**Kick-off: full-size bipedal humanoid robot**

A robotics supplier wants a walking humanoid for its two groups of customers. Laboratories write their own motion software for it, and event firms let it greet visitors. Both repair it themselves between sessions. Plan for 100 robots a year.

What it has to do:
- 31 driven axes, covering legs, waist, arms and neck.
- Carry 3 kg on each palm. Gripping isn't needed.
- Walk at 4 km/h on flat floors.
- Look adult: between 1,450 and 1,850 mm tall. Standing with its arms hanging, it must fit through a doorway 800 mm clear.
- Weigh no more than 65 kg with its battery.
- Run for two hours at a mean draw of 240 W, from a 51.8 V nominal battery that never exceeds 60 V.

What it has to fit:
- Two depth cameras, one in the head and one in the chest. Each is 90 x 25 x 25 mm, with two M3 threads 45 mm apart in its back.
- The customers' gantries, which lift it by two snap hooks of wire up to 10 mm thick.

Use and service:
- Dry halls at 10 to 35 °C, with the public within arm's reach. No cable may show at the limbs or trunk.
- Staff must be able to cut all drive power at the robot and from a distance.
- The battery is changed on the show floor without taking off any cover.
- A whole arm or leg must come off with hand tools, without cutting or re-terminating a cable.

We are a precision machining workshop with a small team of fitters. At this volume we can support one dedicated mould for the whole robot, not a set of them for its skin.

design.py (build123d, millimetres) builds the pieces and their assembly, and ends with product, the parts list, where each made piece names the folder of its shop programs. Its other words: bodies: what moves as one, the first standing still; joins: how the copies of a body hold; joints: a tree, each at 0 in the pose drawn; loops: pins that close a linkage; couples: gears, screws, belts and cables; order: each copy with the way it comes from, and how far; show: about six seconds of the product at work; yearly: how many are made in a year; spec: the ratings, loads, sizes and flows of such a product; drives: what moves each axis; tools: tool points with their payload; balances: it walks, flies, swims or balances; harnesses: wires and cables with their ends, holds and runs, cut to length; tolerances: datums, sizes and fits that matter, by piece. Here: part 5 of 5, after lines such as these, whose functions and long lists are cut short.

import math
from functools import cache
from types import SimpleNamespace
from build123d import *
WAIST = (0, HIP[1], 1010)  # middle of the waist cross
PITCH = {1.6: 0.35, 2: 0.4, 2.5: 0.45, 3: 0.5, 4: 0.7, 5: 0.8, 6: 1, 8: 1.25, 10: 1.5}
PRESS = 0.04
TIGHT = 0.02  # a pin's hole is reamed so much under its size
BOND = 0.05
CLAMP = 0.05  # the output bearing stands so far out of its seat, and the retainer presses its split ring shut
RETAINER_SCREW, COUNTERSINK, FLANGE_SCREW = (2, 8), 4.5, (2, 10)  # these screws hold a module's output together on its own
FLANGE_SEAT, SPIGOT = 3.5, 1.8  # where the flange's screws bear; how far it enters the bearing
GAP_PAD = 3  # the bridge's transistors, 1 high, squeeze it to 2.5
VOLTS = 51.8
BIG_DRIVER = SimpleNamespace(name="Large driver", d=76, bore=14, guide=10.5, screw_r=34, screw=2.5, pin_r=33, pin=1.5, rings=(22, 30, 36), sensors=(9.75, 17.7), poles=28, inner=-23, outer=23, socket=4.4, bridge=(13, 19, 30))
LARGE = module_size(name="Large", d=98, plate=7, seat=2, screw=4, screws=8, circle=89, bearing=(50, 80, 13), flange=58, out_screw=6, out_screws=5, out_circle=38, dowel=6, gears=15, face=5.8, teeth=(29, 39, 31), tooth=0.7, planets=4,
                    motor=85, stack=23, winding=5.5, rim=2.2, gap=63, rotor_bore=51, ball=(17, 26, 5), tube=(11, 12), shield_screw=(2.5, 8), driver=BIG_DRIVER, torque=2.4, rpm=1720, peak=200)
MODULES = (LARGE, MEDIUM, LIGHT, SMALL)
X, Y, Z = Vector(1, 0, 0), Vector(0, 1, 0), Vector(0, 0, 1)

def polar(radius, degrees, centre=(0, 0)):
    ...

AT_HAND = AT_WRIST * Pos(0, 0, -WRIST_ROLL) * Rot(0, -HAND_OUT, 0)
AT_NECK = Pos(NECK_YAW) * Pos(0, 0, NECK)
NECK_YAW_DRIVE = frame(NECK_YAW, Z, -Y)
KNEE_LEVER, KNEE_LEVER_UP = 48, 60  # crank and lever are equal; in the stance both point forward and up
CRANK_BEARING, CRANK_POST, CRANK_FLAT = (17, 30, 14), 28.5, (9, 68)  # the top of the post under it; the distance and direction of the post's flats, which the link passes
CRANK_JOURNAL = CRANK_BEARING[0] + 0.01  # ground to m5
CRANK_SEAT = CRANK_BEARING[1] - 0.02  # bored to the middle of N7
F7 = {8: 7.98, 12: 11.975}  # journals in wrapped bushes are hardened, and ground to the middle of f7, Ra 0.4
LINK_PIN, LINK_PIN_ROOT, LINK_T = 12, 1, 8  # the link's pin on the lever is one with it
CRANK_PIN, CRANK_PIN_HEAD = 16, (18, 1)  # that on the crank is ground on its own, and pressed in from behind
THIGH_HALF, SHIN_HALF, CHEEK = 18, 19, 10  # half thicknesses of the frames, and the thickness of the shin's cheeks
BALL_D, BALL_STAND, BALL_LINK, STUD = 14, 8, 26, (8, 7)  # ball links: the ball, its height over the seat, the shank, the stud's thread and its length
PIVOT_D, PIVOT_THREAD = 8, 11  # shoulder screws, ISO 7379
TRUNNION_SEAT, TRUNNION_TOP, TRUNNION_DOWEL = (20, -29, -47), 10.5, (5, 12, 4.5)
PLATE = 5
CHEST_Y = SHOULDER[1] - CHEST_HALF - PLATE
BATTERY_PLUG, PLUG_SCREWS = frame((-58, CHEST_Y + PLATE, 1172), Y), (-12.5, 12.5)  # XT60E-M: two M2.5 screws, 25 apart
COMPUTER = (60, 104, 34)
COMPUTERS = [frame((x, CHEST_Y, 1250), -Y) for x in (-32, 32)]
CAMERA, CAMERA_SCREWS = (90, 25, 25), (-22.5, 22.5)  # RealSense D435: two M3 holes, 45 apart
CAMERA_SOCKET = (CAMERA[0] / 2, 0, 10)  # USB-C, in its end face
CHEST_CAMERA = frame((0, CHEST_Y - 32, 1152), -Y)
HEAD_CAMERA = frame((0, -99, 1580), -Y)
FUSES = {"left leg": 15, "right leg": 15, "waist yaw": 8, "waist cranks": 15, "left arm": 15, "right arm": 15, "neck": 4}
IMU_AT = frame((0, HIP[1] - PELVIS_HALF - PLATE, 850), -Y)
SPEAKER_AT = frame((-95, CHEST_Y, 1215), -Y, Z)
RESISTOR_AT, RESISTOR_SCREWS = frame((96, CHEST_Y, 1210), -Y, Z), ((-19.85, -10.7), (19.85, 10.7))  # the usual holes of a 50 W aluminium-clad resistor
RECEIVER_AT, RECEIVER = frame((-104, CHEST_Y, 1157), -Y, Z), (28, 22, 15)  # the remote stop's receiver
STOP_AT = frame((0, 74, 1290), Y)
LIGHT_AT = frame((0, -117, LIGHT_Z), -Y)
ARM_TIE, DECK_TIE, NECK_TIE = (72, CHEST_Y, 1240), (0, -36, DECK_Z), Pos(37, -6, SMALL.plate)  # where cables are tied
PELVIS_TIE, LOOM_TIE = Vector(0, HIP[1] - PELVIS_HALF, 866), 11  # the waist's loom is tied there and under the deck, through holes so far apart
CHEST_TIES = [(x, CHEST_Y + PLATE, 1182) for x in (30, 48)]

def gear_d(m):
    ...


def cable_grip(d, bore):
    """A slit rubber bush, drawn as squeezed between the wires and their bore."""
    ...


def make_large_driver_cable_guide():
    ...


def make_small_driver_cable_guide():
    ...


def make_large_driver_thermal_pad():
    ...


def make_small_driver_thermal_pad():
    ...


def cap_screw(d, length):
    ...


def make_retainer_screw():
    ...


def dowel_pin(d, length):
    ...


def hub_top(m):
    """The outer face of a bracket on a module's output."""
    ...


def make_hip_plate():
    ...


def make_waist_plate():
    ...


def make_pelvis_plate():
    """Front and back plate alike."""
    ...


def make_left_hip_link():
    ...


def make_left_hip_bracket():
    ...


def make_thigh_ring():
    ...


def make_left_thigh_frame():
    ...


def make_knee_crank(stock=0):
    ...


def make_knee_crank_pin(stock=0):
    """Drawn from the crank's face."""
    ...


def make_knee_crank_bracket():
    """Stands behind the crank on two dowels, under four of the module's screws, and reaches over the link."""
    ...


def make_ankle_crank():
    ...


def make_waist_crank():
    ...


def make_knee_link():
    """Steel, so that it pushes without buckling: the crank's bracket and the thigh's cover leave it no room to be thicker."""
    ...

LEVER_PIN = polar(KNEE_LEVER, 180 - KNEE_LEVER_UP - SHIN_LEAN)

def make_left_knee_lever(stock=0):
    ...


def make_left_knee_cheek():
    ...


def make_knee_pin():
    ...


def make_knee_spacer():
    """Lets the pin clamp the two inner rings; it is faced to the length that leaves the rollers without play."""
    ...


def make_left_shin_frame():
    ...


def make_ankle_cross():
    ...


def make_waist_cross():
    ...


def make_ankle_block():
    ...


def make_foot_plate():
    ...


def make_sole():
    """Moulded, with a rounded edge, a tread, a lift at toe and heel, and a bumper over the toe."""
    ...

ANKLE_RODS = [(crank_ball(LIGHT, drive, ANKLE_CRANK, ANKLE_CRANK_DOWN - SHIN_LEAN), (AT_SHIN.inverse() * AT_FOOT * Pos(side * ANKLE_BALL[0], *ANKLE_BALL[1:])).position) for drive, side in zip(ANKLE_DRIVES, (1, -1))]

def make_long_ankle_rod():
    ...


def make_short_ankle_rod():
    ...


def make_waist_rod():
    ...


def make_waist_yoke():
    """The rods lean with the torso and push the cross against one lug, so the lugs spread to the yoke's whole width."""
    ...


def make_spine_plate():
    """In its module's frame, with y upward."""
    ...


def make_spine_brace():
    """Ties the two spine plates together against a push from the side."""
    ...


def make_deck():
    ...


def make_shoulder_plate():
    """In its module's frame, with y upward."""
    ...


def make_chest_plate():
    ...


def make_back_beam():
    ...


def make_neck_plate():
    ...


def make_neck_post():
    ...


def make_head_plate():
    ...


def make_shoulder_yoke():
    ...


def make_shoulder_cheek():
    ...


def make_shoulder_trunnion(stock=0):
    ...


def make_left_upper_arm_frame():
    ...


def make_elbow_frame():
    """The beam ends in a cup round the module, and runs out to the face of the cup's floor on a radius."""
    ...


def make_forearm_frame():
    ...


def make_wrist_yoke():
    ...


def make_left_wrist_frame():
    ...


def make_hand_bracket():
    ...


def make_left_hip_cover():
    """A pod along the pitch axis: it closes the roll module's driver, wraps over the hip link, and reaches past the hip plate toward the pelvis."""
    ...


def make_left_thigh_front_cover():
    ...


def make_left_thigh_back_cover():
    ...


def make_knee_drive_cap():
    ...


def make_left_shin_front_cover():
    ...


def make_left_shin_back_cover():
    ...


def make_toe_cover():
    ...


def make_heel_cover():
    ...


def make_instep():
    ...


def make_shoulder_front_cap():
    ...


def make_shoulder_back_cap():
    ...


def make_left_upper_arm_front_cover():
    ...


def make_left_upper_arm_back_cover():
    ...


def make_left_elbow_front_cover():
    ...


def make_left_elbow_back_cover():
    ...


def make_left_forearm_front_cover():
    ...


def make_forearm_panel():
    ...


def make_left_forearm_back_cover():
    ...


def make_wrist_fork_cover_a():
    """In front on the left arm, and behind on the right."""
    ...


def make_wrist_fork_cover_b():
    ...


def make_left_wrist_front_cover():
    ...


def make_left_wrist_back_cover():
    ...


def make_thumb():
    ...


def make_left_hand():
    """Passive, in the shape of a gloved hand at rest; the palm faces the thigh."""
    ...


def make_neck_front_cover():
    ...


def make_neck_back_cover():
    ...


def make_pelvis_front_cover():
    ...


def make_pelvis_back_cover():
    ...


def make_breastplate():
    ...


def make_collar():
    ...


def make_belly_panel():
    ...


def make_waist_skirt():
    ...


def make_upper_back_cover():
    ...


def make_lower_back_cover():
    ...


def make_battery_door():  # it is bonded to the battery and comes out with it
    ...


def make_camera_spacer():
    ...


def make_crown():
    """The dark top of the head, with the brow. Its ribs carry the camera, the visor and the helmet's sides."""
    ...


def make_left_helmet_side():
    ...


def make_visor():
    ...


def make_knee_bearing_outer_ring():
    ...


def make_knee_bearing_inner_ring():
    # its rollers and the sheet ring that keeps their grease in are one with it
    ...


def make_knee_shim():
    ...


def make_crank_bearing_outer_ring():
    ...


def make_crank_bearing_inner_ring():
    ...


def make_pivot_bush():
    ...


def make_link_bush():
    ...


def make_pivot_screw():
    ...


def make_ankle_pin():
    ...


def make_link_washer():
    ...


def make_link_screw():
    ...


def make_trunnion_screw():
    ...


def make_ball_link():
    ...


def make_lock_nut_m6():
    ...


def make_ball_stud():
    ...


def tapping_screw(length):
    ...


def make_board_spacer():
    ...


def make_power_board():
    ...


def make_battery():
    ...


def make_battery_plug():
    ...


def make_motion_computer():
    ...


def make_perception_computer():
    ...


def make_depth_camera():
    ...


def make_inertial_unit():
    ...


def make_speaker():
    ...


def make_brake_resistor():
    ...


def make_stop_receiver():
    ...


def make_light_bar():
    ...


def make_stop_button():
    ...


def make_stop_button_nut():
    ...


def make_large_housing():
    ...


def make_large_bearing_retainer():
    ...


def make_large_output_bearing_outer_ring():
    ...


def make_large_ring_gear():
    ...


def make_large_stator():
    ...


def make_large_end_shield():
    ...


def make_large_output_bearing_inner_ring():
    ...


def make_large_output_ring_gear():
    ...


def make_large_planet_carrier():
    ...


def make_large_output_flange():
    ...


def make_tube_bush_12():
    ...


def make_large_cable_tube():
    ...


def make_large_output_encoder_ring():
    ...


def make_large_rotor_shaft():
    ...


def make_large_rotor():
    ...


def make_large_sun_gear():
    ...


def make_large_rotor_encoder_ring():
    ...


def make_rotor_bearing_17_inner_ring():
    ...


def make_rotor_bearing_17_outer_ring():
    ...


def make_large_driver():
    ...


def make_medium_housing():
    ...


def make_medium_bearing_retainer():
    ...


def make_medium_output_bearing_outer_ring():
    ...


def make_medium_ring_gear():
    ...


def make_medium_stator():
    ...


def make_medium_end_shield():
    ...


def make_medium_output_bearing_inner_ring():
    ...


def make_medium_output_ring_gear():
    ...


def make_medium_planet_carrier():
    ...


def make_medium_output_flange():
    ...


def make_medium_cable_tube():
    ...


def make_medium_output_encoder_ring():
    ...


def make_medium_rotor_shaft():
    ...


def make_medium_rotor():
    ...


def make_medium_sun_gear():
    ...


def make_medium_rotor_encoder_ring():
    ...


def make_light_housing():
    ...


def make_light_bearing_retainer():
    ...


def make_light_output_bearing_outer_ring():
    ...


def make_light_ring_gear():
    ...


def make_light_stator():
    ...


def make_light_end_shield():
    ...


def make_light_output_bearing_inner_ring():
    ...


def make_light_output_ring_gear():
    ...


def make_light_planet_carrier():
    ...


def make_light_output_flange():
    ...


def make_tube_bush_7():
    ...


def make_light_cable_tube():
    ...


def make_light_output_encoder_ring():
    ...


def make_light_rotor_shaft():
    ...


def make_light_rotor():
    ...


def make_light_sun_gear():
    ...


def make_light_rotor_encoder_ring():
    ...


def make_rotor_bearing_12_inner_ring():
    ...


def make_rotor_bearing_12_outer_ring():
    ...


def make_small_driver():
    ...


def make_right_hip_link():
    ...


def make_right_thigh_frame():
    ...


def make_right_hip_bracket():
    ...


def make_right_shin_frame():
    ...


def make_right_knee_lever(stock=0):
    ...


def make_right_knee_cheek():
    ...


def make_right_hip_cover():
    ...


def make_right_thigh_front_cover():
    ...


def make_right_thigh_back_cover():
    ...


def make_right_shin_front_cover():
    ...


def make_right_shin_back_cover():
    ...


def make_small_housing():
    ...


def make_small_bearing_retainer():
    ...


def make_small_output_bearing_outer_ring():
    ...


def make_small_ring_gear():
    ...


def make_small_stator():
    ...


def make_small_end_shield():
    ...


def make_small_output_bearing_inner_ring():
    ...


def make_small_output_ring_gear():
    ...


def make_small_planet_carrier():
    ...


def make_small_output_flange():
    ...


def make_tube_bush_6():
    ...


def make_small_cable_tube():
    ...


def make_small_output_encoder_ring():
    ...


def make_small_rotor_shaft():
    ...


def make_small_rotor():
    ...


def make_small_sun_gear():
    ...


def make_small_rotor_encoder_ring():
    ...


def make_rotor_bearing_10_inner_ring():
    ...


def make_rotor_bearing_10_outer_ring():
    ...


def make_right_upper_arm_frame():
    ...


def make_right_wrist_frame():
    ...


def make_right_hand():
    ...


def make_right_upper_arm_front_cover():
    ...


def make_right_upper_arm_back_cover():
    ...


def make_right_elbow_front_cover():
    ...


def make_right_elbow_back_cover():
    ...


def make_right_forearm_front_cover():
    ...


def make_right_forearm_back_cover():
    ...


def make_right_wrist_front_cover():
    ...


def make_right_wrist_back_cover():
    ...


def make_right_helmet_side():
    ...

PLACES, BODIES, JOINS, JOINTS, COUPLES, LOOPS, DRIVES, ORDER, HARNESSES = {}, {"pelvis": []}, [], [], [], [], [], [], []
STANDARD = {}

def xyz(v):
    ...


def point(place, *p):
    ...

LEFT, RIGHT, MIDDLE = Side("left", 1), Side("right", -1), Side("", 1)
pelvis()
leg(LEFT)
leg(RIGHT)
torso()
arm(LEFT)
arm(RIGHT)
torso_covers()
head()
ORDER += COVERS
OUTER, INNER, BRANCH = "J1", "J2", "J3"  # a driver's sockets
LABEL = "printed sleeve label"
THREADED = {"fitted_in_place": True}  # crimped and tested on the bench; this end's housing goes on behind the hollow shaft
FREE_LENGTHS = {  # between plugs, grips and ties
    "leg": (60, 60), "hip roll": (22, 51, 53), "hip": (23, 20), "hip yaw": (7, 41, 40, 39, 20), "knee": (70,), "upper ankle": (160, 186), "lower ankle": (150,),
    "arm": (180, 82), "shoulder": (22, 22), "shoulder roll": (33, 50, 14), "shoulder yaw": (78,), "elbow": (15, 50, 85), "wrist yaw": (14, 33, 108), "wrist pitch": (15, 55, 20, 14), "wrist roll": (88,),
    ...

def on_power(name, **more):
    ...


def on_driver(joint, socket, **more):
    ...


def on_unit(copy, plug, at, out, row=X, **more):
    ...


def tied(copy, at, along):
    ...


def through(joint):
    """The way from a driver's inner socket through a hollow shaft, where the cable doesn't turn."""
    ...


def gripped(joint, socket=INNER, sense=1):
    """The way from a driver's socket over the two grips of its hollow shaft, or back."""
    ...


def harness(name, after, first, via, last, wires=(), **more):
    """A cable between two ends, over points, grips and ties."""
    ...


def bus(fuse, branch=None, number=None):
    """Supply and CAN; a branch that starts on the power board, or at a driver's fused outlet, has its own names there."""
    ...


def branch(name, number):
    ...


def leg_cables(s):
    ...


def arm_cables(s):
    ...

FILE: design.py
def waist_cable(after):
    """One loom leads through the waist's cross and hollow shaft, to the yaw drive and both legs. CAN goes on from the drive's plug to the inertial unit, which has its own pair from the 12 V rail."""
    wires, y = branch("waist yaw", 3), WAIST[1]
    cable = harness("waist", after, on_power("waist yaw"), [(0, -60, 1133), tied("Deck-1", Vector(DECK_TIE) - Z * 4, Y), (0, -12, 1120), (0, y - 4, 1050), *((0, y, z) for z in (WAIST[2], 965, 888, 866)), (0, -8, 843), (0, -28, 843),
                                                            tied("Pelvis plate-2", PELVIS_TIE + Y * 4, Z), {"at": [0, -39, 882], "along": xyz(Z)}], on_driver("waist yaw", OUTER, **THREADED), wires)
    feed, tail = FREE_LENGTHS["inertial unit"]
    cable["ends"] |= {"c": on_power("inertial unit"), "d": on_unit("Inertial unit-1", "Micro-Fit 2x2", point(IMU_AT, 0, 12, 7.5), Z, **THREADED)}
    cable["runs"] += [{"via": ["c", feed, [12, -84, 1104], [2, -66, 1138], "tie 1"], "cover": "twisted"}, {"via": ["fork 3", tail, [0, -47, 891], "d"], "cover": "twisted"}]
    cable["wires"] += [["12V_AUX", "c.1", "d.1", "AWG26 PTFE flex orange", 0.1], ["GND", "c.2", "d.2", "AWG26 PTFE flex black", 0.1], ["CANH", "b.5", "d.3", *wires[4][1:]], ["CANL", "b.6", "d.4", *wires[5][1:]]]
    feed, tail = FREE_LENGTHS["leg"]
    for number, s in enumerate((LEFT, RIGHT), 1):
        start, end = s("leg"), s("hip")
        cable["ends"] |= {start: on_power(start), end: on_driver(s("hip pitch"), OUTER, keyed=LABEL, **THREADED)}
        cable["runs"] += [{"via": [start, feed, xyz(s.v(12, -60, 1136)), "tie 1"], "cover": "twisted"}, {"via": ["tie 2", tail, xyz(s.v(10, -38, 884)), xyz(s.v(22, -39, 878)), end], "cover": "twisted"}]
        cable["wires"] += [[net, f"{start}.{k}", f"{end}.{k}", *rest] for k, (net, *rest) in enumerate(branch(start, number), 1)]


def trunk_cables():
    after, twelve = "Speaker-1", lambda amps, gauge=22, rail="+12V": ((rail, f"AWG{gauge} orange", amps), ("GND", f"AWG{gauge} black", amps))
    low, high, face = (*(COMPUTERS[0].position.Z + side * (COMPUTER[1] / 2 - 10) for side in (-1, 1)), CHEST_Y - 20)
    motion, perception = (lambda *port, name=name: on_unit(f"{name} computer-1", *port) for name in ("Motion", "Perception"))
    signals = lambda gauge, nets, colours: [(net, f"AWG{gauge} {colour}", 0.05) for net, colour in zip(nets.split(), colours.split())]
    neck_tie, stop_tie = (tied("Chest plate-1", Vector(spot) + Y * 1.7, Z) for spot in CHEST_TIES)
    harness("battery", "Battery-1", on_power("battery"), [(-62, -74, 1155)], on_unit("Battery-1", "XT60", point(BATTERY_PLUG, 0, 0, -PLATE), -Y, drawn="Battery plug-1"), (("GND", "AWG12 silicone black", 25), ("VBAT", "AWG12 silicone red", 25)))
    waist_cable(after)
    harness("first waist crank", after, on_power("waist cranks"), [(105, -61, 1063), (114, -45, 1085)], on_driver("left waist crank", OUTER), branch("waist cranks", 3))
    harness("second waist crank", after, on_driver("left waist crank", INNER), through("left waist crank") + through("right waist crank")[::-1], on_driver("right waist crank", INNER, **THREADED), bus(FUSES["waist cranks"]))
    harness("neck", after, on_power("neck"), [(37, -62, 1122), (32, -49.5, 1142), neck_tie, (22, -47, 1260), (4, -40, 1287)], on_driver("neck yaw", OUTER), branch("neck", 6))
    harness("neck pitch", "Head plate-1", on_driver("neck yaw", INNER, **THREADED), gripped("neck yaw") + [point(AT_NECK, *p) for p in ((-5, 0, -50), (-14, 0, -30), (-26, 0, -25.9))], on_driver("neck pitch", OUTER), bus(FUSES["neck"]))
    harness("bus", after, on_power("buses"), [(-41, -70, 1160)], motion("JST GH 15", (-38, face + 6, low), -Z),
            [wire for k in range(1, 7) for wire in signals(28, f"CAN{k}H CAN{k}L", "yellow green")] + signals(28, "SENSE_MID SENSE_VM GND", "white grey black"))
    harness("control", after, on_power("control"), [(-60, -82, 1085), (-50, -80, 1125), (-48, -78, 1170)], motion("JST GH 5", (-38, face - 6, low), -Z), signals(28, "RUN BEAT RESET SENSE_BRAKE GND", "orange yellow white grey black"))
    harness("brake", after, on_power("brake"), [(78, -86, 1116), (98, -72, 1150)], on_unit("Brake resistor-1", "lead", point(RESISTOR_AT, -25, 0, 8), -Z, pitch=4), (("BRAKE", "AWG18 PTFE white", 3.3), ("VM_BRAKE", "AWG18 PTFE red", 3.3)))
    harness("thermal switch", after, on_power("thermal switch"), [(80, -86, 1100), (92, -80, 1150)], on_unit("Brake resistor-1", "lead", point(RESISTOR_AT, -25, 0, 17.2), -Z, pitch=3), [(net, "AWG24 PTFE blue", 0.05) for net in ("12V_AUX", "COOL")])
    harness("motion supply", after, on_power("motion"), [(47, -88, 1100), (37, -78, 1150), (15, -78, 1176), (-10, -77, 1188)], motion("JST XH 2", (-16, face, low), -Z), twelve(1.3))
    harness("perception supply", after, on_power("perception"), [(72, -87, 1096), (66, -76, 1140), (52, -76, 1185)], perception("JST XH 2", (48, face, low), -Z), twelve(1.7))
    harness("network", after, motion("JST GH 4", (-12, face, high), Z), [(0, face, high + 18)], perception("JST GH 4", (12, face, high), Z), signals(28, "TX+>RX+ TX->RX- RX+>TX+ RX->TX-", "orange white green grey"))
    harness("speaker", after, on_unit("Speaker-1", "lead", point(SPEAKER_AT, 25, 0, 10), Z, pitch=2), [(-90, -74, 1260)], motion("JST PH 2", (-62, face, 1266), -X, Z), (("SPK+", "AWG26 red", 0.8), ("SPK-", "AWG26 black", 0.8)))
    harness("light", after, on_power("light", fitted_in_place=True), [(57, -88, 1112), (48, -83, 1150), (40, -92, 1173)], on_unit("Light bar-1", "lead", point(LIGHT_AT, 36, 0, 0), Y, pitch=1.5), twelve(0.1, "24 PTFE", "12V_AUX"))
    harness("stop", after, on_power("stop"), [(68, -81, 1110), (52, -62, 1126), (48, -49.5, 1142), stop_tie, (46, -46, 1245), (40, 0, 1262), (8, 28, 1284)],
            on_unit("Stop button-1", "spade 2.8", point(STOP_AT, 0, 0, -26), -Y, pins={str(k + 1): xyz(point(STOP_AT, *polar(5, 45 + 90 * k), -26)) for k in range(4)}), signals(24, "COOL STOP_A COOL STOP_B", "blue yellow blue white"))
    harness("receiver", after, on_power("receiver"), [(-76, -84, 1075), (-92, -84, 1125)], on_unit("Stop receiver-1", "JST PH 6", point(RECEIVER_AT, -8, 0, RECEIVER[2]), -Y),
            signals(24, "12V_AUX GND STOP_A LOOP_A STOP_B LOOP_B", "orange black yellow green white grey"))
    usb = {"cables": [{"kind": "USB cable, flexible", "d": 2.5, "from": "a", "to": "b", "amps": 0.5}]}
    harness("chest camera", after, perception("USB-C", (62, face, 1262), X, Z), [(99, face - 4, 1238), (84, -92, 1172)], on_unit("Depth camera-1", "USB-C", point(CHEST_CAMERA, *CAMERA_SOCKET), X, Z), **usb)
    harness("head camera", "Head plate-1", perception("USB-C", (32, face, high), Z), [(16, -72, 1336), tied("Neck plate-1", point(NECK_YAW_DRIVE * NECK_TIE, 0, 0, 2), Y),
            *(point(AT_NECK, *p) for p in ((-7, -15, -68), (-9, -11, -45), (-10, -17, -20), (-10, -26, 0), (-10, -25, 22))), (-8, -42, 1490), (15, -62, 1518), (42, -74, 1546), (50, -82, 1572)],
            on_unit("Depth camera-2", "USB-C", point(HEAD_CAMERA, *CAMERA_SOCKET), X, Z, exit=xyz(Y)), **usb)


for side in (LEFT, RIGHT):
    leg_cables(side)
    arm_cables(side)
trunk_cables()


def folder(name):
    return name.lower().replace(" ", "_")


def made(name, material, finish):
    return {name: {"folder": folder(name), "material": material, "finish": finish}}


def bought(name, sold_as, material, finish, grams, **more):
    return {name: {"bought": sold_as, "material": material, "finish": finish, "grams": grams, **more}}

def thread(d, start, end, male=False):
    return {"male": male, "d": d, "pitch": PITCH[d], "from": xyz(start), "to": xyz(end)}


ALLOY, ALUMINIUM = "aluminium 7075-T6", "aluminium 6061-T6"
ANODISED = "#26272b anodised"
# stator, rotor, outer ring, inner ring, ring gear, carrier with planets, sun, output ring gear; static load of the output bearing in kN
MODULE_GRAMS = {"Large": (450, 170, 155, 115, 128, 180, 6, 300, 20.9), "Medium": (265, 100, 93, 67, 81, 108, 8, 145, 10.6), "Light": (140, 53, 70, 50, 56, 66, 6, 92, 8.37), "Small": (64, 24, 23, 17, 27, 9, 4, 32, 3.1)}


def module_pieces(m):
    grams, n, big = MODULE_GRAMS[m.name], m.name, m.driver is BIG_DRIVER
    motor = f"frameless brushless motor {m.motor} x {m.stack} with key ribs, thermistor and solder pins, {m.driver.poles} poles, 52 V, {m.torque} N m"  # made to order
    rollers = "crossed roller bearing {} x {} x {}, sealed, width ground to 0/-0.02, {} kN".format(*m.bearing, grams[8])
    reducer = f"planetary reducer set {gear_d(m)}, Wolfrom, {m.planets} stepped planets, low-loss teeth, {m.ratio} to 1, {m.peak} N m peak"  # from a gear maker, to order
    balls = {10: "BEARING 6800", 12: "BEARING 6801", 17: "BEARING 6803"}[m.ball[0]]
    return {
        **made(f"{n} housing", ALUMINIUM, ANODISED), **made(f"{n} end shield", ALUMINIUM, ANODISED), **made(f"{n} output flange", ALLOY, "aluminium"), **made(f"{n} bearing retainer", ALLOY, ANODISED),
        **made(f"{n} rotor shaft", ALLOY, "aluminium"), **made(f"{n} cable tube", "stainless steel 304", "stainless steel"),
        **bought(f"{n} stator", motor, "laminated silicon steel and copper", "copper", grams[0]), **bought(f"{n} rotor", motor, "steel ring with neodymium magnets", "nickel", grams[1]),
        **bought(f"{n} output bearing outer ring", rollers, "bearing steel", "ground steel", grams[2]), **bought(f"{n} output bearing inner ring", rollers, "bearing steel", "ground steel", grams[3]),
        **bought(f"{n} ring gear", reducer, "nitrided steel", "steel", grams[4]), **bought(f"{n} sun gear", reducer, "case-hardened steel", "steel", grams[6]),
        **bought(f"{n} planet carrier", reducer, "case-hardened steel", "steel", grams[5]),
        **bought(f"{n} output ring gear", reducer, "nitrided steel", "steel", grams[7], threads=[thread(m.out_screw, (*spot, m.gear_hub), (*spot, m.gear_top - 1.5)) for spot in m.spots[1:]]
                 + [thread(FLANGE_SCREW[0], (*spot, m.gear_hub), (*spot, FLANGE_SEAT - FLANGE_SCREW[1] - 1.5)) for spot in m.flange_spots]),
        **bought(f"{n} rotor encoder ring", "magnetic encoder ring, track {} to {}, {} poles, hub bore {}".format(*m.driver.rings[1:], m.driver.poles, m.ball[0]), "non-magnetic stainless steel with a neodymium track", "nickel", 7 if big else 3.5),
        **bought(f"{n} output encoder ring", f"diametral ring magnet {m.driver.rings[0]} x {m.tube[1]} x 1, for an absolute encoder", "neodymium magnet", "nickel", 2 if big else 1.2),
        **bought(f"Tube bush {m.tube[1]}", f"flanged polymer plain bush {m.tube[1]} x {m.tube[1] + 1} x 3, for high speed", "PTFE-filled polymer", "beige plastic", 0.15),
        **made(f"{m.driver.name} cable guide", "acetal (POM)", "white plastic"),
        f"Rotor bearing {m.ball[0]} inner ring": {"bought": balls}, f"Rotor bearing {m.ball[0]} outer ring": {"bought": balls},
        **made(m.driver.name, "FR4", "green plastic"),
        **bought(f"{m.driver.name} thermal pad", f"self-adhesive thermal gap pad {2 * m.driver.bridge[0]} wide, {GAP_PAD} thick, soft, 6 W/mK", "silicone", "blue rubber", 2.1 if big else 0.5),
    }


SILVER, GRAPHITE, BLACK = "#979ea9 paint", "#62656b paint", "#1b1c20 paint"
COVER_FINISH = {"Belly panel": GRAPHITE, "Pelvis front cover": GRAPHITE, "Pelvis back cover": GRAPHITE, "Waist skirt": BLACK, "Neck front cover": BLACK, "Neck back cover": BLACK, "Knee drive cap": "#3a3b40 paint",
                "Crown": "#303133 paint", "Visor": "#07080c paint", "Left helmet side": "#939196 paint", "Right helmet side": "#939196 paint", "Thumb": "#f1eff6 paint", "Left hand": "#f1eff6 paint", "Right hand": "#f1eff6 paint",
                "Instep": "#dcdad8 paint", "Toe cover": "#a39c94 paint", "Heel cover": "#a39c94 paint", "Camera spacer": "dark grey plastic", "Collar": BLACK}
STEEL_PIECES = ("Knee pin", "Knee spacer", "Knee crank", "Knee crank pin", "Knee link", "Left knee lever", "Right knee lever", "Shoulder trunnion", "Ankle cross", "Waist cross", "Long ankle rod", "Short ankle rod", "Waist rod")
BRIGHT_PIECES = ("Ankle block", "Hand bracket", "Left knee cheek", "Right knee cheek", "Left wrist frame", "Right wrist frame", "Foot plate")
BALL_JOINT = "ball link M6 with stud M8, ball 14, tilts 30 degrees, 8 kN, thread lock on the stud"
TAPERED = "tapered roller bearing 32004, 20 x 42 x 15, greased, with Nilos sealing ring, 27 kN static"
NEEDLES = "needle roller bearing NA4903 2RS, 17 x 30 x 14, 14.6 kN static"
STOP = "emergency stop button 16 mm, mushroom head, two break contacts, 60 V 1 A"
LISTED = {
    **{name: entry for m in MODULES for name, entry in module_pieces(m).items()}, **STANDARD,
    **made("Sole", "rubber NR", "black rubber"), **made("Forearm panel", "ABS", "black plastic"), **made("Breastplate", "PA12", SILVER), **made("Battery door", "ABS", SILVER), **made("Power board", "FR4", "green plastic"),
    "Lock nut M6": {"bought": "ISO4035 M6"}, **bought("Knee bearing outer ring", TAPERED, "bearing steel", "ground steel", 35), **bought("Knee bearing inner ring", TAPERED, "bearing steel", "ground steel", 66),
    **bought("Crank bearing outer ring", NEEDLES, "bearing steel", "ground steel", 24), **bought("Crank bearing inner ring", NEEDLES, "bearing steel", "ground steel", 16),
    **bought("Knee shim", "shim ring 20 x 28, DIN 988, picked from 0.7 to 1.3", "steel", "steel", 2.3),
    **bought("Board spacer", "round spacer 3.2 x 6 x 6", "PA6", "white plastic", 0.15),
    **bought("Pivot bush", "PTFE-lined flanged plain bush 8 x 10 x 7.5", "steel, bronze and PTFE", "bronze", 2),
    **bought("Link bush", "PTFE-lined flanged plain bush 12 x 14 x 9", "steel, bronze and PTFE", "bronze", 3.5),
    **bought("Pivot screw", "shoulder screw 8 x 10, M6, ISO 7379, 12.9, thread lock", "alloy steel", "steel", 11.1, threads=[thread(6, (0, 0, 0), (0, 0, -PIVOT_THREAD), True)]),
    **bought("Ankle pin", "precision shaft 8 f7 x 40, hardened, ground to Ra 0.4, ends chamfered", "hardened steel, 60 HRC", "ground steel", 15.8),
    **bought("Link washer", "large washer M5, ISO 7093", "steel", "zinc steel", 1.5), "Link screw": {"bought": "ISO7380 M5x8"}, "Trunnion screw": {"bought": "ISO7380 M5x12"},
    "Retainer screw": {"bought": "ISO10642 M{}x{}".format(*RETAINER_SCREW)},  # these three screws get thread lock
    **bought("Ball link", BALL_JOINT, "zinc steel", "zinc steel", 12.5, threads=[thread(6, (0, 0, -BALL_LINK), (0, 0, 12 - BALL_LINK))]),
    **bought("Ball stud", BALL_JOINT, "bearing steel", "chrome", 14.5, threads=[thread(STUD[0], (0, 0, -BALL_STAND), (0, 0, -BALL_STAND - STUD[1]), True)]),
    **bought("Battery", "lithium-ion battery pack 14S, 51.8 V 9.5 Ah, 60 A peak, with protection board, on/off button with precharge, charge socket, 25 A slow fuse and thermistor", "cells in an aluminium case", "black plastic", 3900),
    **bought("Battery plug", "panel connector XT60E-M, keyed, 30 A, 60 A peak", "PA and gilt brass", "yellow plastic", 6),
    **bought("Motion computer", "embedded motion computer with six CAN FD ports and fan, 12 V 15 W", "aluminium case", ANODISED, 230),
    **bought("Perception computer", "embedded perception computer with wireless link and fan, 12 V 20 W", "aluminium case", ANODISED, 240),
    **bought("Depth camera", "stereo depth camera 90 x 25 x 25, USB, 5 V 2 W", "aluminium and glass", "#0b0c10 plastic", 72, threads=[thread(3, (x, 0, 0), (x, 0, 4)) for x in CAMERA_SCREWS]),
    **bought("Inertial unit", "six-axis inertial sensor with CAN, 9 to 60 V", "aluminium case", ANODISED, 18),
    **bought("Speaker", "boxed loudspeaker 70 x 28, 4 ohm 3 W", "ABS and ferrite", "black plastic", 28),
    **bought("Brake resistor", "aluminium-clad wirewound resistor with leads and a thermal switch that opens at 100 C, 4.7 ohm 50 W, 1250 J in 5 s", "aluminium and ceramic", "aluminium", 35),
    **bought("Stop receiver", "radio stop receiver with two relay contacts, which also open when the link is lost, 12 V 0.6 W", "ABS", "black plastic", 16),
    **bought("Light bar", "LED light bar, orange, 12 V 1 W", "PC", "#ff9a2a plastic", 6),
    **bought("Stop button", STOP, "PA6", "red plastic", 18, threads=[{"male": True, "d": 16, "pitch": 1, "from": [0, 0, 0], "to": [0, 0, -12]}]),
    **bought("Stop button nut", "panel nut M16 x 1, 20 across flats", "brass", "nickel", 4, threads=[{"male": False, "d": 16, "pitch": 1, "from": [0, 0, -3], "to": [0, 0, -7]}]),
}


def entry(name):
    if name in LISTED:
        return LISTED[name]
    if name in COVER_FINISH or "cover" in name or name.endswith("cap"):
        return made(name, "PA12", COVER_FINISH.get(name, SILVER))[name] | ({"inside": "black plastic"} if "forearm" in name else {})
    if name in STEEL_PIECES:
        return made(name, "alloy steel 42CrMo4", "zinc steel" if name.endswith(("lever", "Knee link", "ankle rod")) else "blackened steel")[name]  # bought quenched and tempered
    return made(name, ALLOY, "anodised aluminium" if name in BRIGHT_PIECES else ANODISED)[name]


PIECES = {name: entry(name) for name in PLACES}


def sized(at, size, ra=0.8, **more):
    return {"at": xyz(at), "size": size, "ra": ra, **more}


def placed(at, band):
    return {"at": xyz(at), "place": band}


def fits(m):
    """The seats of a module that are held closer than turning usually is: each press is twice its band or more."""
    seat = lambda d, z, *size: sized((0, d / 2, z), *size)
    wall = sum(m.tube) / 4
    return {f"{m.name} housing": {"features": [seat(m.bearing[1], m.rollers, "H7"), seat(gear_d(m) - m.shrink, m.gear_end, "H6"), seat(m.motor + BOND, m.end + 2, "H7"), placed((0, m.bearing[1] / 2 - 1, m.shoulder + CLAMP), 0.015)]},
            f"{m.name} bearing retainer": {"features": [placed((0, m.bearing[1] / 2 - 1, m.front), 0.015)]},
            f"{m.name} output flange": {"features": [seat(m.tube[1] + BOND, 0, "H8"), placed((0, wall + 0.1, m.out - 1), 0.03)]},
            f"{m.name} cable tube": {"features": [seat(m.tube[1], m.back, "h6", 0.4), placed((0, wall, m.magnets), 0.03)]},
            f"{m.name} end shield": {"features": [seat(m.motor + TIGHT, m.end + 1, "h7"), seat(m.ball[1] + 0.03, m.back + 3, "H7")]},
            f"{m.name} rotor shaft": {"features": [seat(m.ball[0] - 1 + PRESS, m.gear_end + 2, "h6"), seat(m.ball[0], m.gear_end - 3, [0, 0.012]), seat(m.ball[0], m.back + 3, [0, 0.012])]}}


TOLERANCES = {
    **{name: entry for m in MODULES for name, entry in fits(m).items()},
    "Knee crank": {"features": [sized((KNEE_LEVER, CRANK_PIN / 2, hub_top(LARGE) - 4), "H6"), sized((0, CRANK_JOURNAL / 2, CRANK_POST + 5), "js5", position=0.02)]},
    "Knee crank pin": {"features": [sized((0, F7[LINK_PIN] / 2, 5), "js7", 0.4), sized((0, (CRANK_PIN + PRESS) / 2, -4), "js5")]},
    **{s.own("knee lever"): {"features": [sized(s.v(CHEEK + 5, LEVER_PIN[0], LEVER_PIN[1] + F7[LINK_PIN] / 2), "js7", 0.4)]} for s in (LEFT, RIGHT)},
    "Shoulder trunnion": {"features": [sized((0, F7[PIVOT_D] / 2, TRUNNION_TOP + 3), "js7", 0.4)]},
    "Knee crank bracket": {"features": [sized((0, CRANK_SEAT / 2, CRANK_POST + 5), "JS7", position=0.02)]},
    "together": [["Hip plate", "Pelvis plate"], ["Waist plate", "Pelvis plate"], ["Spine plate", "Deck"], ["Shoulder plate", "Deck"], ["Ankle block", "Foot plate"], *([s.own("thigh frame"), "Thigh ring"] for s in (LEFT, RIGHT))],
}

GREET = {"right shoulder pitch": 45, "right shoulder roll": 35, "right shoulder yaw": 35, "right elbow": 100, "right wrist yaw": -60, "left shoulder pitch": 15, "left shoulder roll": 10, "left shoulder yaw": 25, "left elbow": 55,
         "left wrist yaw": 60, "left wrist pitch": -15, "left wrist roll": 15, "waist yaw": -15, "neck yaw": -25}
STEP = {"left hip pitch": 45, "left hip roll": -5, "left hip yaw": -16, "left knee": 75, "left ankle pitch": 20, "left ankle roll": 8, "waist roll": -5, "right shoulder pitch": 25, "left shoulder pitch": -20}
OTHER_STEP = {name.replace("left", "other").replace("right", "left").replace("other", "right"): -value if name == "waist roll" else value for name, value in STEP.items()}
BOW = {"waist pitch": 20, "neck pitch": 20}
SHOW = [
    {"move": GREET, "seconds": 1.2},
    {"move": {"right shoulder yaw": 5, "right wrist pitch": 25, "right wrist roll": 15}, "seconds": 0.4},
    {"move": {"right shoulder yaw": 45, "right wrist pitch": -25}, "seconds": 0.4},
    {"move": {**dict.fromkeys([*GREET, "right wrist pitch", "right wrist roll"], 0), **BOW}, "seconds": 1.2},
    {"move": {**dict.fromkeys(BOW, 0), **STEP}, "seconds": 0.8},
    {"move": dict.fromkeys(STEP, 0), "seconds": 0.7},
    {"move": OTHER_STEP, "seconds": 0.7},
    {"move": dict.fromkeys(OTHER_STEP, 0), "seconds": 0.7},
]


def copies(piece, shape):
    return [Compound(shape.wrapped.Moved(place.wrapped)) for place in PLACES[piece]]


if __name__ == "__main__":
    assembly = Compound(children=[
        *copies("Hip plate", make_hip_plate()),  # Hip plate
        *copies("Large housing", make_large_housing()),  # Large housing
        *copies("Large output bearing outer ring", make_large_output_bearing_outer_ring()),  # Large output bearing outer ring
        *copies("Large ring gear", make_large_ring_gear()),  # Large ring gear
        *copies("Large stator", make_large_stator()),  # Large stator
        *copies("Large end shield", make_large_end_shield()),  # Large end shield
        *copies("Large output bearing inner ring", make_large_output_bearing_inner_ring()),  # Large output bearing inner ring
        *copies("Large output ring gear", make_large_output_ring_gear()),  # Large output ring gear
        *copies("Large planet carrier", make_large_planet_carrier()),  # Large planet carrier
        *copies("Large output flange", make_large_output_flange()),  # Large output flange
        *copies("Large cable tube", make_large_cable_tube()),  # Large cable tube
        *copies("Large output encoder ring", make_large_output_encoder_ring()),  # Large output encoder ring
        *copies("Large rotor shaft", make_large_rotor_shaft()),  # Large rotor shaft
        *copies("Large rotor", make_large_rotor()),  # Large rotor
        *copies("Large sun gear", make_large_sun_gear()),  # Large sun gear
        *copies("Large rotor encoder ring", make_large_rotor_encoder_ring()),  # Large rotor encoder ring
        *copies("Rotor bearing 17 inner ring", make_rotor_bearing_17_inner_ring()),  # Rotor bearing 17 inner ring
        *copies("Rotor bearing 17 outer ring", make_rotor_bearing_17_outer_ring()),  # Rotor bearing 17 outer ring
        *copies("Large driver", make_large_driver()),  # Large driver
        *copies("Dowel 6x22", dowel_pin(6, 22)),  # Dowel 6x22
        *copies("Tube bush 12", make_tube_bush_12()),  # Tube bush 12
        *copies("Large driver cable guide", make_large_driver_cable_guide()),  # Large driver cable guide
        *copies("Large driver thermal pad", make_large_driver_thermal_pad()),  # Large driver thermal pad
        *copies("Large bearing retainer", make_large_bearing_retainer()),  # Large bearing retainer
        *copies("Retainer screw", make_retainer_screw()),  # Retainer screw
        *copies("Screw M2x10, thread lock", cap_screw(2, 10)),  # Screw M2x10, thread lock
        *copies("Screw M2.5x8, thread lock", cap_screw(2.5, 8)),  # Screw M2.5x8, thread lock
        *copies("Screw M2.5x6, thread lock", cap_screw(2.5, 6)),  # Screw M2.5x6, thread lock
        *copies("Screw M4x14, thread lock", cap_screw(4, 14)),  # Screw M4x14, thread lock
        *copies("Waist plate", make_waist_plate()),  # Waist plate
        *copies("Medium housing", make_medium_housing()),  # Medium housing
        *copies("Medium output bearing outer ring", make_medium_output_bearing_outer_ring()),  # Medium output bearing outer ring
        *copies("Medium ring gear", make_medium_ring_gear()),  # Medium ring gear
        *copies("Medium stator", make_medium_stator()),  # Medium stator
        *copies("Medium end shield", make_medium_end_shield()),  # Medium end shield
        *copies("Medium output bearing inner ring", make_medium_output_bearing_inner_ring()),  # Medium output bearing inner ring
        *copies("Medium output ring gear", make_medium_output_ring_gear()),  # Medium output ring gear
        *copies("Medium planet carrier", make_medium_planet_carrier()),  # Medium planet carrier
        *copies("Medium output flange", make_medium_output_flange()),  # Medium output flange
        *copies("Medium cable tube", make_medium_cable_tube()),  # Medium cable tube
        *copies("Medium output encoder ring", make_medium_output_encoder_ring()),  # Medium output encoder ring
        *copies("Medium rotor shaft", make_medium_rotor_shaft()),  # Medium rotor shaft
        *copies("Medium rotor", make_medium_rotor()),  # Medium rotor
        *copies("Medium sun gear", make_medium_sun_gear()),  # Medium sun gear
        *copies("Medium rotor encoder ring", make_medium_rotor_encoder_ring()),  # Medium rotor encoder ring
        *copies("Dowel 5x20", dowel_pin(5, 20)),  # Dowel 5x20
        *copies("Medium bearing retainer", make_medium_bearing_retainer()),  # Medium bearing retainer
        *copies("Screw M2x6, thread lock", cap_screw(2, 6)),  # Screw M2x6, thread lock
        *copies("Screw M3x12, thread lock", cap_screw(3, 12)),  # Screw M3x12, thread lock
        *copies("Pelvis plate", make_pelvis_plate()),  # Pelvis plate
        *copies("Screw M4x12, thread lock", cap_screw(4, 12)),  # Screw M4x12, thread lock
        *copies("Screw M4x10, thread lock", cap_screw(4, 10)),  # Screw M4x10, thread lock
        *copies("Dowel 5x12", dowel_pin(5, 12)),  # Dowel 5x12
        *copies("Inertial unit", make_inertial_unit()),  # Inertial unit
        *copies("Screw M3x6, thread lock", cap_screw(3, 6)),  # Screw M3x6, thread lock
        *copies("Screw M3x6, nylon patch", cap_screw(3, 6)),  # Screw M3x6, nylon patch
        *copies("Pelvis front cover", make_pelvis_front_cover()),  # Pelvis front cover
        *copies("Screw M2.5x6, nylon patch", cap_screw(2.5, 6)),  # Screw M2.5x6, nylon patch
        *copies("Pelvis back cover", make_pelvis_back_cover()),  # Pelvis back cover
        *copies("Left hip link", make_left_hip_link()),  # Left hip link
        *copies("Screw M6x25, thread lock", cap_screw(6, 25)),  # Screw M6x25, thread lock
        *copies("Thigh ring", make_thigh_ring()),  # Thigh ring
        *copies("Left thigh frame", make_left_thigh_frame()),  # Left thigh frame
        *copies("Screw M5x14, thread lock", cap_screw(5, 14)),  # Screw M5x14, thread lock
        *copies("Dowel 4x12", dowel_pin(4, 12)),  # Dowel 4x12
        *copies("Left hip bracket", make_left_hip_bracket()),  # Left hip bracket
        *copies("Screw M5x22, thread lock", cap_screw(5, 22)),  # Screw M5x22, thread lock
        *copies("Knee crank", make_knee_crank()),  # Knee crank
        *copies("Knee crank pin", make_knee_crank_pin()),  # Knee crank pin
        *copies("Knee crank bracket", make_knee_crank_bracket()),  # Knee crank bracket
        *copies("Crank bearing outer ring", make_crank_bearing_outer_ring()),  # Crank bearing outer ring
        *copies("Crank bearing inner ring", make_crank_bearing_inner_ring()),  # Crank bearing inner ring
        *copies("Screw M4x30, thread lock", cap_screw(4, 30)),  # Screw M4x30, thread lock
        *copies("Knee bearing outer ring", make_knee_bearing_outer_ring()),  # Knee bearing outer ring
        *copies("Knee bearing inner ring", make_knee_bearing_inner_ring()),  # Knee bearing inner ring
        *copies("Knee shim", make_knee_shim()),  # Knee shim
        *copies("Knee spacer", make_knee_spacer()),  # Knee spacer
        *copies("Left shin frame", make_left_shin_frame()),  # Left shin frame
        *copies("Pivot bush", make_pivot_bush()),  # Pivot bush
        *copies("Light housing", make_light_housing()),  # Light housing
        *copies("Light output bearing outer ring", make_light_output_bearing_outer_ring()),  # Light output bearing outer ring
        *copies("Light ring gear", make_light_ring_gear()),  # Light ring gear
        *copies("Light stator", make_light_stator()),  # Light stator
        *copies("Light end shield", make_light_end_shield()),  # Light end shield
        *copies("Light output bearing inner ring", make_light_output_bearing_inner_ring()),  # Light output bearing inner ring
        *copies("Light output ring gear", make_light_output_ring_gear()),  # Light output ring gear
        *copies("Light planet carrier", make_light_planet_carrier()),  # Light planet carrier
        *copies("Light output flange", make_light_output_flange()),  # Light output flange
        *copies("Light cable tube", make_light_cable_tube()),  # Light cable tube
        *copies("Light output encoder ring", make_light_output_encoder_ring()),  # Light output encoder ring
        *copies("Light rotor shaft", make_light_rotor_shaft()),  # Light rotor shaft
        *copies("Light rotor", make_light_rotor()),  # Light rotor
        *copies("Light sun gear", make_light_sun_gear()),  # Light sun gear
        *copies("Light rotor encoder ring", make_light_rotor_encoder_ring()),  # Light rotor encoder ring
        *copies("Rotor bearing 12 inner ring", make_rotor_bearing_12_inner_ring()),  # Rotor bearing 12 inner ring
        *copies("Rotor bearing 12 outer ring", make_rotor_bearing_12_outer_ring()),  # Rotor bearing 12 outer ring
        *copies("Small driver", make_small_driver()),  # Small driver
        *copies("Dowel 4x18", dowel_pin(4, 18)),  # Dowel 4x18
        *copies("Tube bush 7", make_tube_bush_7()),  # Tube bush 7
        *copies("Small driver cable guide", make_small_driver_cable_guide()),  # Small driver cable guide
        *copies("Small driver thermal pad", make_small_driver_thermal_pad()),  # Small driver thermal pad
        *copies("Light bearing retainer", make_light_bearing_retainer()),  # Light bearing retainer
        *copies("Screw M1.6x6, thread lock", cap_screw(1.6, 6)),  # Screw M1.6x6, thread lock
        *copies("Ankle crank", make_ankle_crank()),  # Ankle crank
        *copies("Screw M4x20, thread lock", cap_screw(4, 20)),  # Screw M4x20, thread lock
        *copies("Left knee lever", make_left_knee_lever()),  # Left knee lever
        *copies("Screw M6x16, thread lock", cap_screw(6, 16)),  # Screw M6x16, thread lock
        *copies("Knee pin", make_knee_pin()),  # Knee pin
        *copies("Left knee cheek", make_left_knee_cheek()),  # Left knee cheek
        *copies("Knee link", make_knee_link()),  # Knee link
        *copies("Link bush", make_link_bush()),  # Link bush
        *copies("Link washer", make_link_washer()),  # Link washer
        *copies("Link screw", make_link_screw()),  # Link screw
        *copies("Ankle cross", make_ankle_cross()),  # Ankle cross
        *copies("Ankle pin", make_ankle_pin()),  # Ankle pin
        *copies("Ankle block", make_ankle_block()),  # Ankle block
        *copies("Foot plate", make_foot_plate()),  # Foot plate
        *copies("Screw M5x16, thread lock", cap_screw(5, 16)),  # Screw M5x16, thread lock
        *copies("Sole", make_sole()),  # Sole
        *copies("Pivot screw", make_pivot_screw()),  # Pivot screw
        *copies("Long ankle rod", make_long_ankle_rod()),  # Long ankle rod
        *copies("Lock nut M6", make_lock_nut_m6()),  # Lock nut M6
        *copies("Ball link", make_ball_link()),  # Ball link
        *copies("Ball stud", make_ball_stud()),  # Ball stud
        *copies("Short ankle rod", make_short_ankle_rod()),  # Short ankle rod
        *copies("Cable grip 10.5x4.2", cable_grip(10.5, 4.2)),  # Cable grip 10.5x4.2
        *copies("Left hip cover", make_left_hip_cover()),  # Left hip cover
        *copies("Left thigh front cover", make_left_thigh_front_cover()),  # Left thigh front cover
        *copies("Screw M3x8, nylon patch", cap_screw(3, 8)),  # Screw M3x8, nylon patch
        *copies("Left thigh back cover", make_left_thigh_back_cover()),  # Left thigh back cover
        *copies("Left shin front cover", make_left_shin_front_cover()),  # Left shin front cover
        *copies("Left shin back cover", make_left_shin_back_cover()),  # Left shin back cover
        *copies("Knee drive cap", make_knee_drive_cap()),  # Knee drive cap
        *copies("Tapping screw 2.9x9.5", tapping_screw(9.5)),  # Tapping screw 2.9x9.5
        *copies("Heel cover", make_heel_cover()),  # Heel cover
        *copies("Toe cover", make_toe_cover()),  # Toe cover
        *copies("Instep", make_instep()),  # Instep
        *copies("Forearm panel", make_forearm_panel()),  # Forearm panel
        *copies("Right hip link", make_right_hip_link()),  # Right hip link
        *copies("Right thigh frame", make_right_thigh_frame()),  # Right thigh frame
        *copies("Right hip bracket", make_right_hip_bracket()),  # Right hip bracket
        *copies("Right shin frame", make_right_shin_frame()),  # Right shin frame
        *copies("Right knee lever", make_right_knee_lever()),  # Right knee lever
        *copies("Right knee cheek", make_right_knee_cheek()),  # Right knee cheek
        *copies("Right hip cover", make_right_hip_cover()),  # Right hip cover
        *copies("Right thigh front cover", make_right_thigh_front_cover()),  # Right thigh front cover
        *copies("Right thigh back cover", make_right_thigh_back_cover()),  # Right thigh back cover
        *copies("Right shin front cover", make_right_shin_front_cover()),  # Right shin front cover
        *copies("Right shin back cover", make_right_shin_back_cover()),  # Right shin back cover
        *copies("Waist yoke", make_waist_yoke()),  # Waist yoke
        *copies("Waist cross", make_waist_cross()),  # Waist cross
        *copies("Deck", make_deck()),  # Deck
        *copies("Spine plate", make_spine_plate()),  # Spine plate
        *copies("Waist crank", make_waist_crank()),  # Waist crank
        *copies("Spine brace", make_spine_brace()),  # Spine brace
        *copies("Shoulder plate", make_shoulder_plate()),  # Shoulder plate
        *copies("Waist rod", make_waist_rod()),  # Waist rod
        *copies("Chest plate", make_chest_plate()),  # Chest plate
        *copies("Camera spacer", make_camera_spacer()),  # Camera spacer
        *copies("Depth camera", make_depth_camera()),  # Depth camera
        *copies("Screw M3x40, thread lock", cap_screw(3, 40)),  # Screw M3x40, thread lock
        *copies("Battery plug", make_battery_plug()),  # Battery plug
        *copies("Neck plate", make_neck_plate()),  # Neck plate
        *copies("Small housing", make_small_housing()),  # Small housing
        *copies("Small output bearing outer ring", make_small_output_bearing_outer_ring()),  # Small output bearing outer ring
        *copies("Small ring gear", make_small_ring_gear()),  # Small ring gear
        *copies("Small stator", make_small_stator()),  # Small stator
        *copies("Small end shield", make_small_end_shield()),  # Small end shield
        *copies("Small output bearing inner ring", make_small_output_bearing_inner_ring()),  # Small output bearing inner ring
        *copies("Small output ring gear", make_small_output_ring_gear()),  # Small output ring gear
        *copies("Small planet carrier", make_small_planet_carrier()),  # Small planet carrier
        *copies("Small output flange", make_small_output_flange()),  # Small output flange
        *copies("Small cable tube", make_small_cable_tube()),  # Small cable tube
        *copies("Small output encoder ring", make_small_output_encoder_ring()),  # Small output encoder ring
        *copies("Small rotor shaft", make_small_rotor_shaft()),  # Small rotor shaft
        *copies("Small rotor", make_small_rotor()),  # Small rotor
        *copies("Small sun gear", make_small_sun_gear()),  # Small sun gear
        *copies("Small rotor encoder ring", make_small_rotor_encoder_ring()),  # Small rotor encoder ring
        *copies("Rotor bearing 10 inner ring", make_rotor_bearing_10_inner_ring()),  # Rotor bearing 10 inner ring
        *copies("Rotor bearing 10 outer ring", make_rotor_bearing_10_outer_ring()),  # Rotor bearing 10 outer ring
        *copies("Dowel 3x16", dowel_pin(3, 16)),  # Dowel 3x16
        *copies("Tube bush 6", make_tube_bush_6()),  # Tube bush 6
        *copies("Small bearing retainer", make_small_bearing_retainer()),  # Small bearing retainer
        *copies("Screw M2.5x10, thread lock", cap_screw(2.5, 10)),  # Screw M2.5x10, thread lock
        *copies("Back beam", make_back_beam()),  # Back beam
        *copies("Board spacer", make_board_spacer()),  # Board spacer
        *copies("Power board", make_power_board()),  # Power board
        *copies("Motion computer", make_motion_computer()),  # Motion computer
        *copies("Perception computer", make_perception_computer()),  # Perception computer
        *copies("Brake resistor", make_brake_resistor()),  # Brake resistor
        *copies("Stop receiver", make_stop_receiver()),  # Stop receiver
        *copies("Speaker", make_speaker()),  # Speaker
        *copies("Shoulder yoke", make_shoulder_yoke()),  # Shoulder yoke
        *copies("Left upper arm frame", make_left_upper_arm_frame()),  # Left upper arm frame
        *copies("Shoulder trunnion", make_shoulder_trunnion()),  # Shoulder trunnion
        *copies("Trunnion screw", make_trunnion_screw()),  # Trunnion screw
        *copies("Elbow frame", make_elbow_frame()),  # Elbow frame
        *copies("Forearm frame", make_forearm_frame()),  # Forearm frame
        *copies("Wrist yoke", make_wrist_yoke()),  # Wrist yoke

        *copies("Screw M3x18, thread lock", cap_screw(3, 18)),  # Screw M3x18, thread lock
        *copies("Left wrist frame", make_left_wrist_frame()),  # Left wrist frame
        *copies("Left hand", make_left_hand()),  # Left hand
        *copies("Thumb", make_thumb()),  # Thumb
        *copies("Hand bracket", make_hand_bracket()),  # Hand bracket
        *copies("Tapping screw 2.9x13", tapping_screw(13)),  # Tapping screw 2.9x13
        *copies("Cable grip 10.5x3", cable_grip(10.5, 3)),  # Cable grip 10.5x3
        *copies("Cable grip 5x3", cable_grip(5, 3)),  # Cable grip 5x3
        *copies("Left upper arm front cover", make_left_upper_arm_front_cover()),  # Left upper arm front cover
        *copies("Left upper arm back cover", make_left_upper_arm_back_cover()),  # Left upper arm back cover
        *copies("Shoulder cheek", make_shoulder_cheek()),  # Shoulder cheek
        *copies("Left elbow front cover", make_left_elbow_front_cover()),  # Left elbow front cover
        *copies("Left elbow back cover", make_left_elbow_back_cover()),  # Left elbow back cover
        *copies("Left forearm front cover", make_left_forearm_front_cover()),  # Left forearm front cover
        *copies("Left forearm back cover", make_left_forearm_back_cover()),  # Left forearm back cover
        *copies("Left wrist front cover", make_left_wrist_front_cover()),  # Left wrist front cover
        *copies("Left wrist back cover", make_left_wrist_back_cover()),  # Left wrist back cover
        *copies("Wrist fork cover A", make_wrist_fork_cover_a()),  # Wrist fork cover A
        *copies("Shoulder front cap", make_shoulder_front_cap()),  # Shoulder front cap
        *copies("Wrist fork cover B", make_wrist_fork_cover_b()),  # Wrist fork cover B
        *copies("Shoulder back cap", make_shoulder_back_cap()),  # Shoulder back cap
        *copies("Right upper arm frame", make_right_upper_arm_frame()),  # Right upper arm frame
        *copies("Right wrist frame", make_right_wrist_frame()),  # Right wrist frame
        *copies("Right hand", make_right_hand()),  # Right hand
        *copies("Right upper arm front cover", make_right_upper_arm_front_cover()),  # Right upper arm front cover
        *copies("Right upper arm back cover", make_right_upper_arm_back_cover()),  # Right upper arm back cover
        *copies("Right elbow front cover", make_right_elbow_front_cover()),  # Right elbow front cover
        *copies("Right elbow back cover", make_right_elbow_back_cover()),  # Right elbow back cover
        *copies("Right forearm front cover", make_right_forearm_front_cover()),  # Right forearm front cover
        *copies("Right forearm back cover", make_right_forearm_back_cover()),  # Right forearm back cover
        *copies("Right wrist front cover", make_right_wrist_front_cover()),  # Right wrist front cover
        *copies("Right wrist back cover", make_right_wrist_back_cover()),  # Right wrist back cover
        *copies("Battery", make_battery()),  # Battery
        *copies("Screw M3x10, nylon patch", cap_screw(3, 10)),  # Screw M3x10, nylon patch
        *copies("Waist skirt", make_waist_skirt()),  # Waist skirt
        *copies("Belly panel", make_belly_panel()),  # Belly panel
        *copies("Light bar", make_light_bar()),  # Light bar
        *copies("Breastplate", make_breastplate()),  # Breastplate
        *copies("Collar", make_collar()),  # Collar
        *copies("Lower back cover", make_lower_back_cover()),  # Lower back cover
        *copies("Upper back cover", make_upper_back_cover()),  # Upper back cover
        *copies("Stop button", make_stop_button()),  # Stop button
        *copies("Stop button nut", make_stop_button_nut()),  # Stop button nut
        *copies("Battery door", make_battery_door()),  # Battery door
        *copies("Neck post", make_neck_post()),  # Neck post
        *copies("Head plate", make_head_plate()),  # Head plate
        *copies("Neck front cover", make_neck_front_cover()),  # Neck front cover
        *copies("Neck back cover", make_neck_back_cover()),  # Neck back cover
        *copies("Crown", make_crown()),  # Crown
        *copies("Visor", make_visor()),  # Visor
        *copies("Left helmet side", make_left_helmet_side()),  # Left helmet side
        *copies("Right helmet side", make_right_helmet_side()),  # Right helmet side
    ])

product = {
    "name": "Full-size bipedal humanoid robot",
    "yearly": 100,
    "pieces": PIECES,
    "bodies": BODIES,
    "joins": JOINS,
    "joints": JOINTS,
    "loops": LOOPS,
    "couples": COUPLES,
    "drives": DRIVES,
    "tools": [{"on": s.own("hand-1"), "at": xyz(s.v(point(AT_HAND, -15, 0, -115))), "payload_kg": 3} for s in (LEFT, RIGHT)],  # it lies on the palm; the hands don't grip
    "balances": True,
    "harnesses": HARNESSES,
    "order": ORDER,
    "tolerances": TOLERANCES,
    "show": SHOW,
    "spec": {"grams": 55000, "size": [None, None, 1650], "volts": VOLTS, "watts": 240, "run_hours": 2},
}
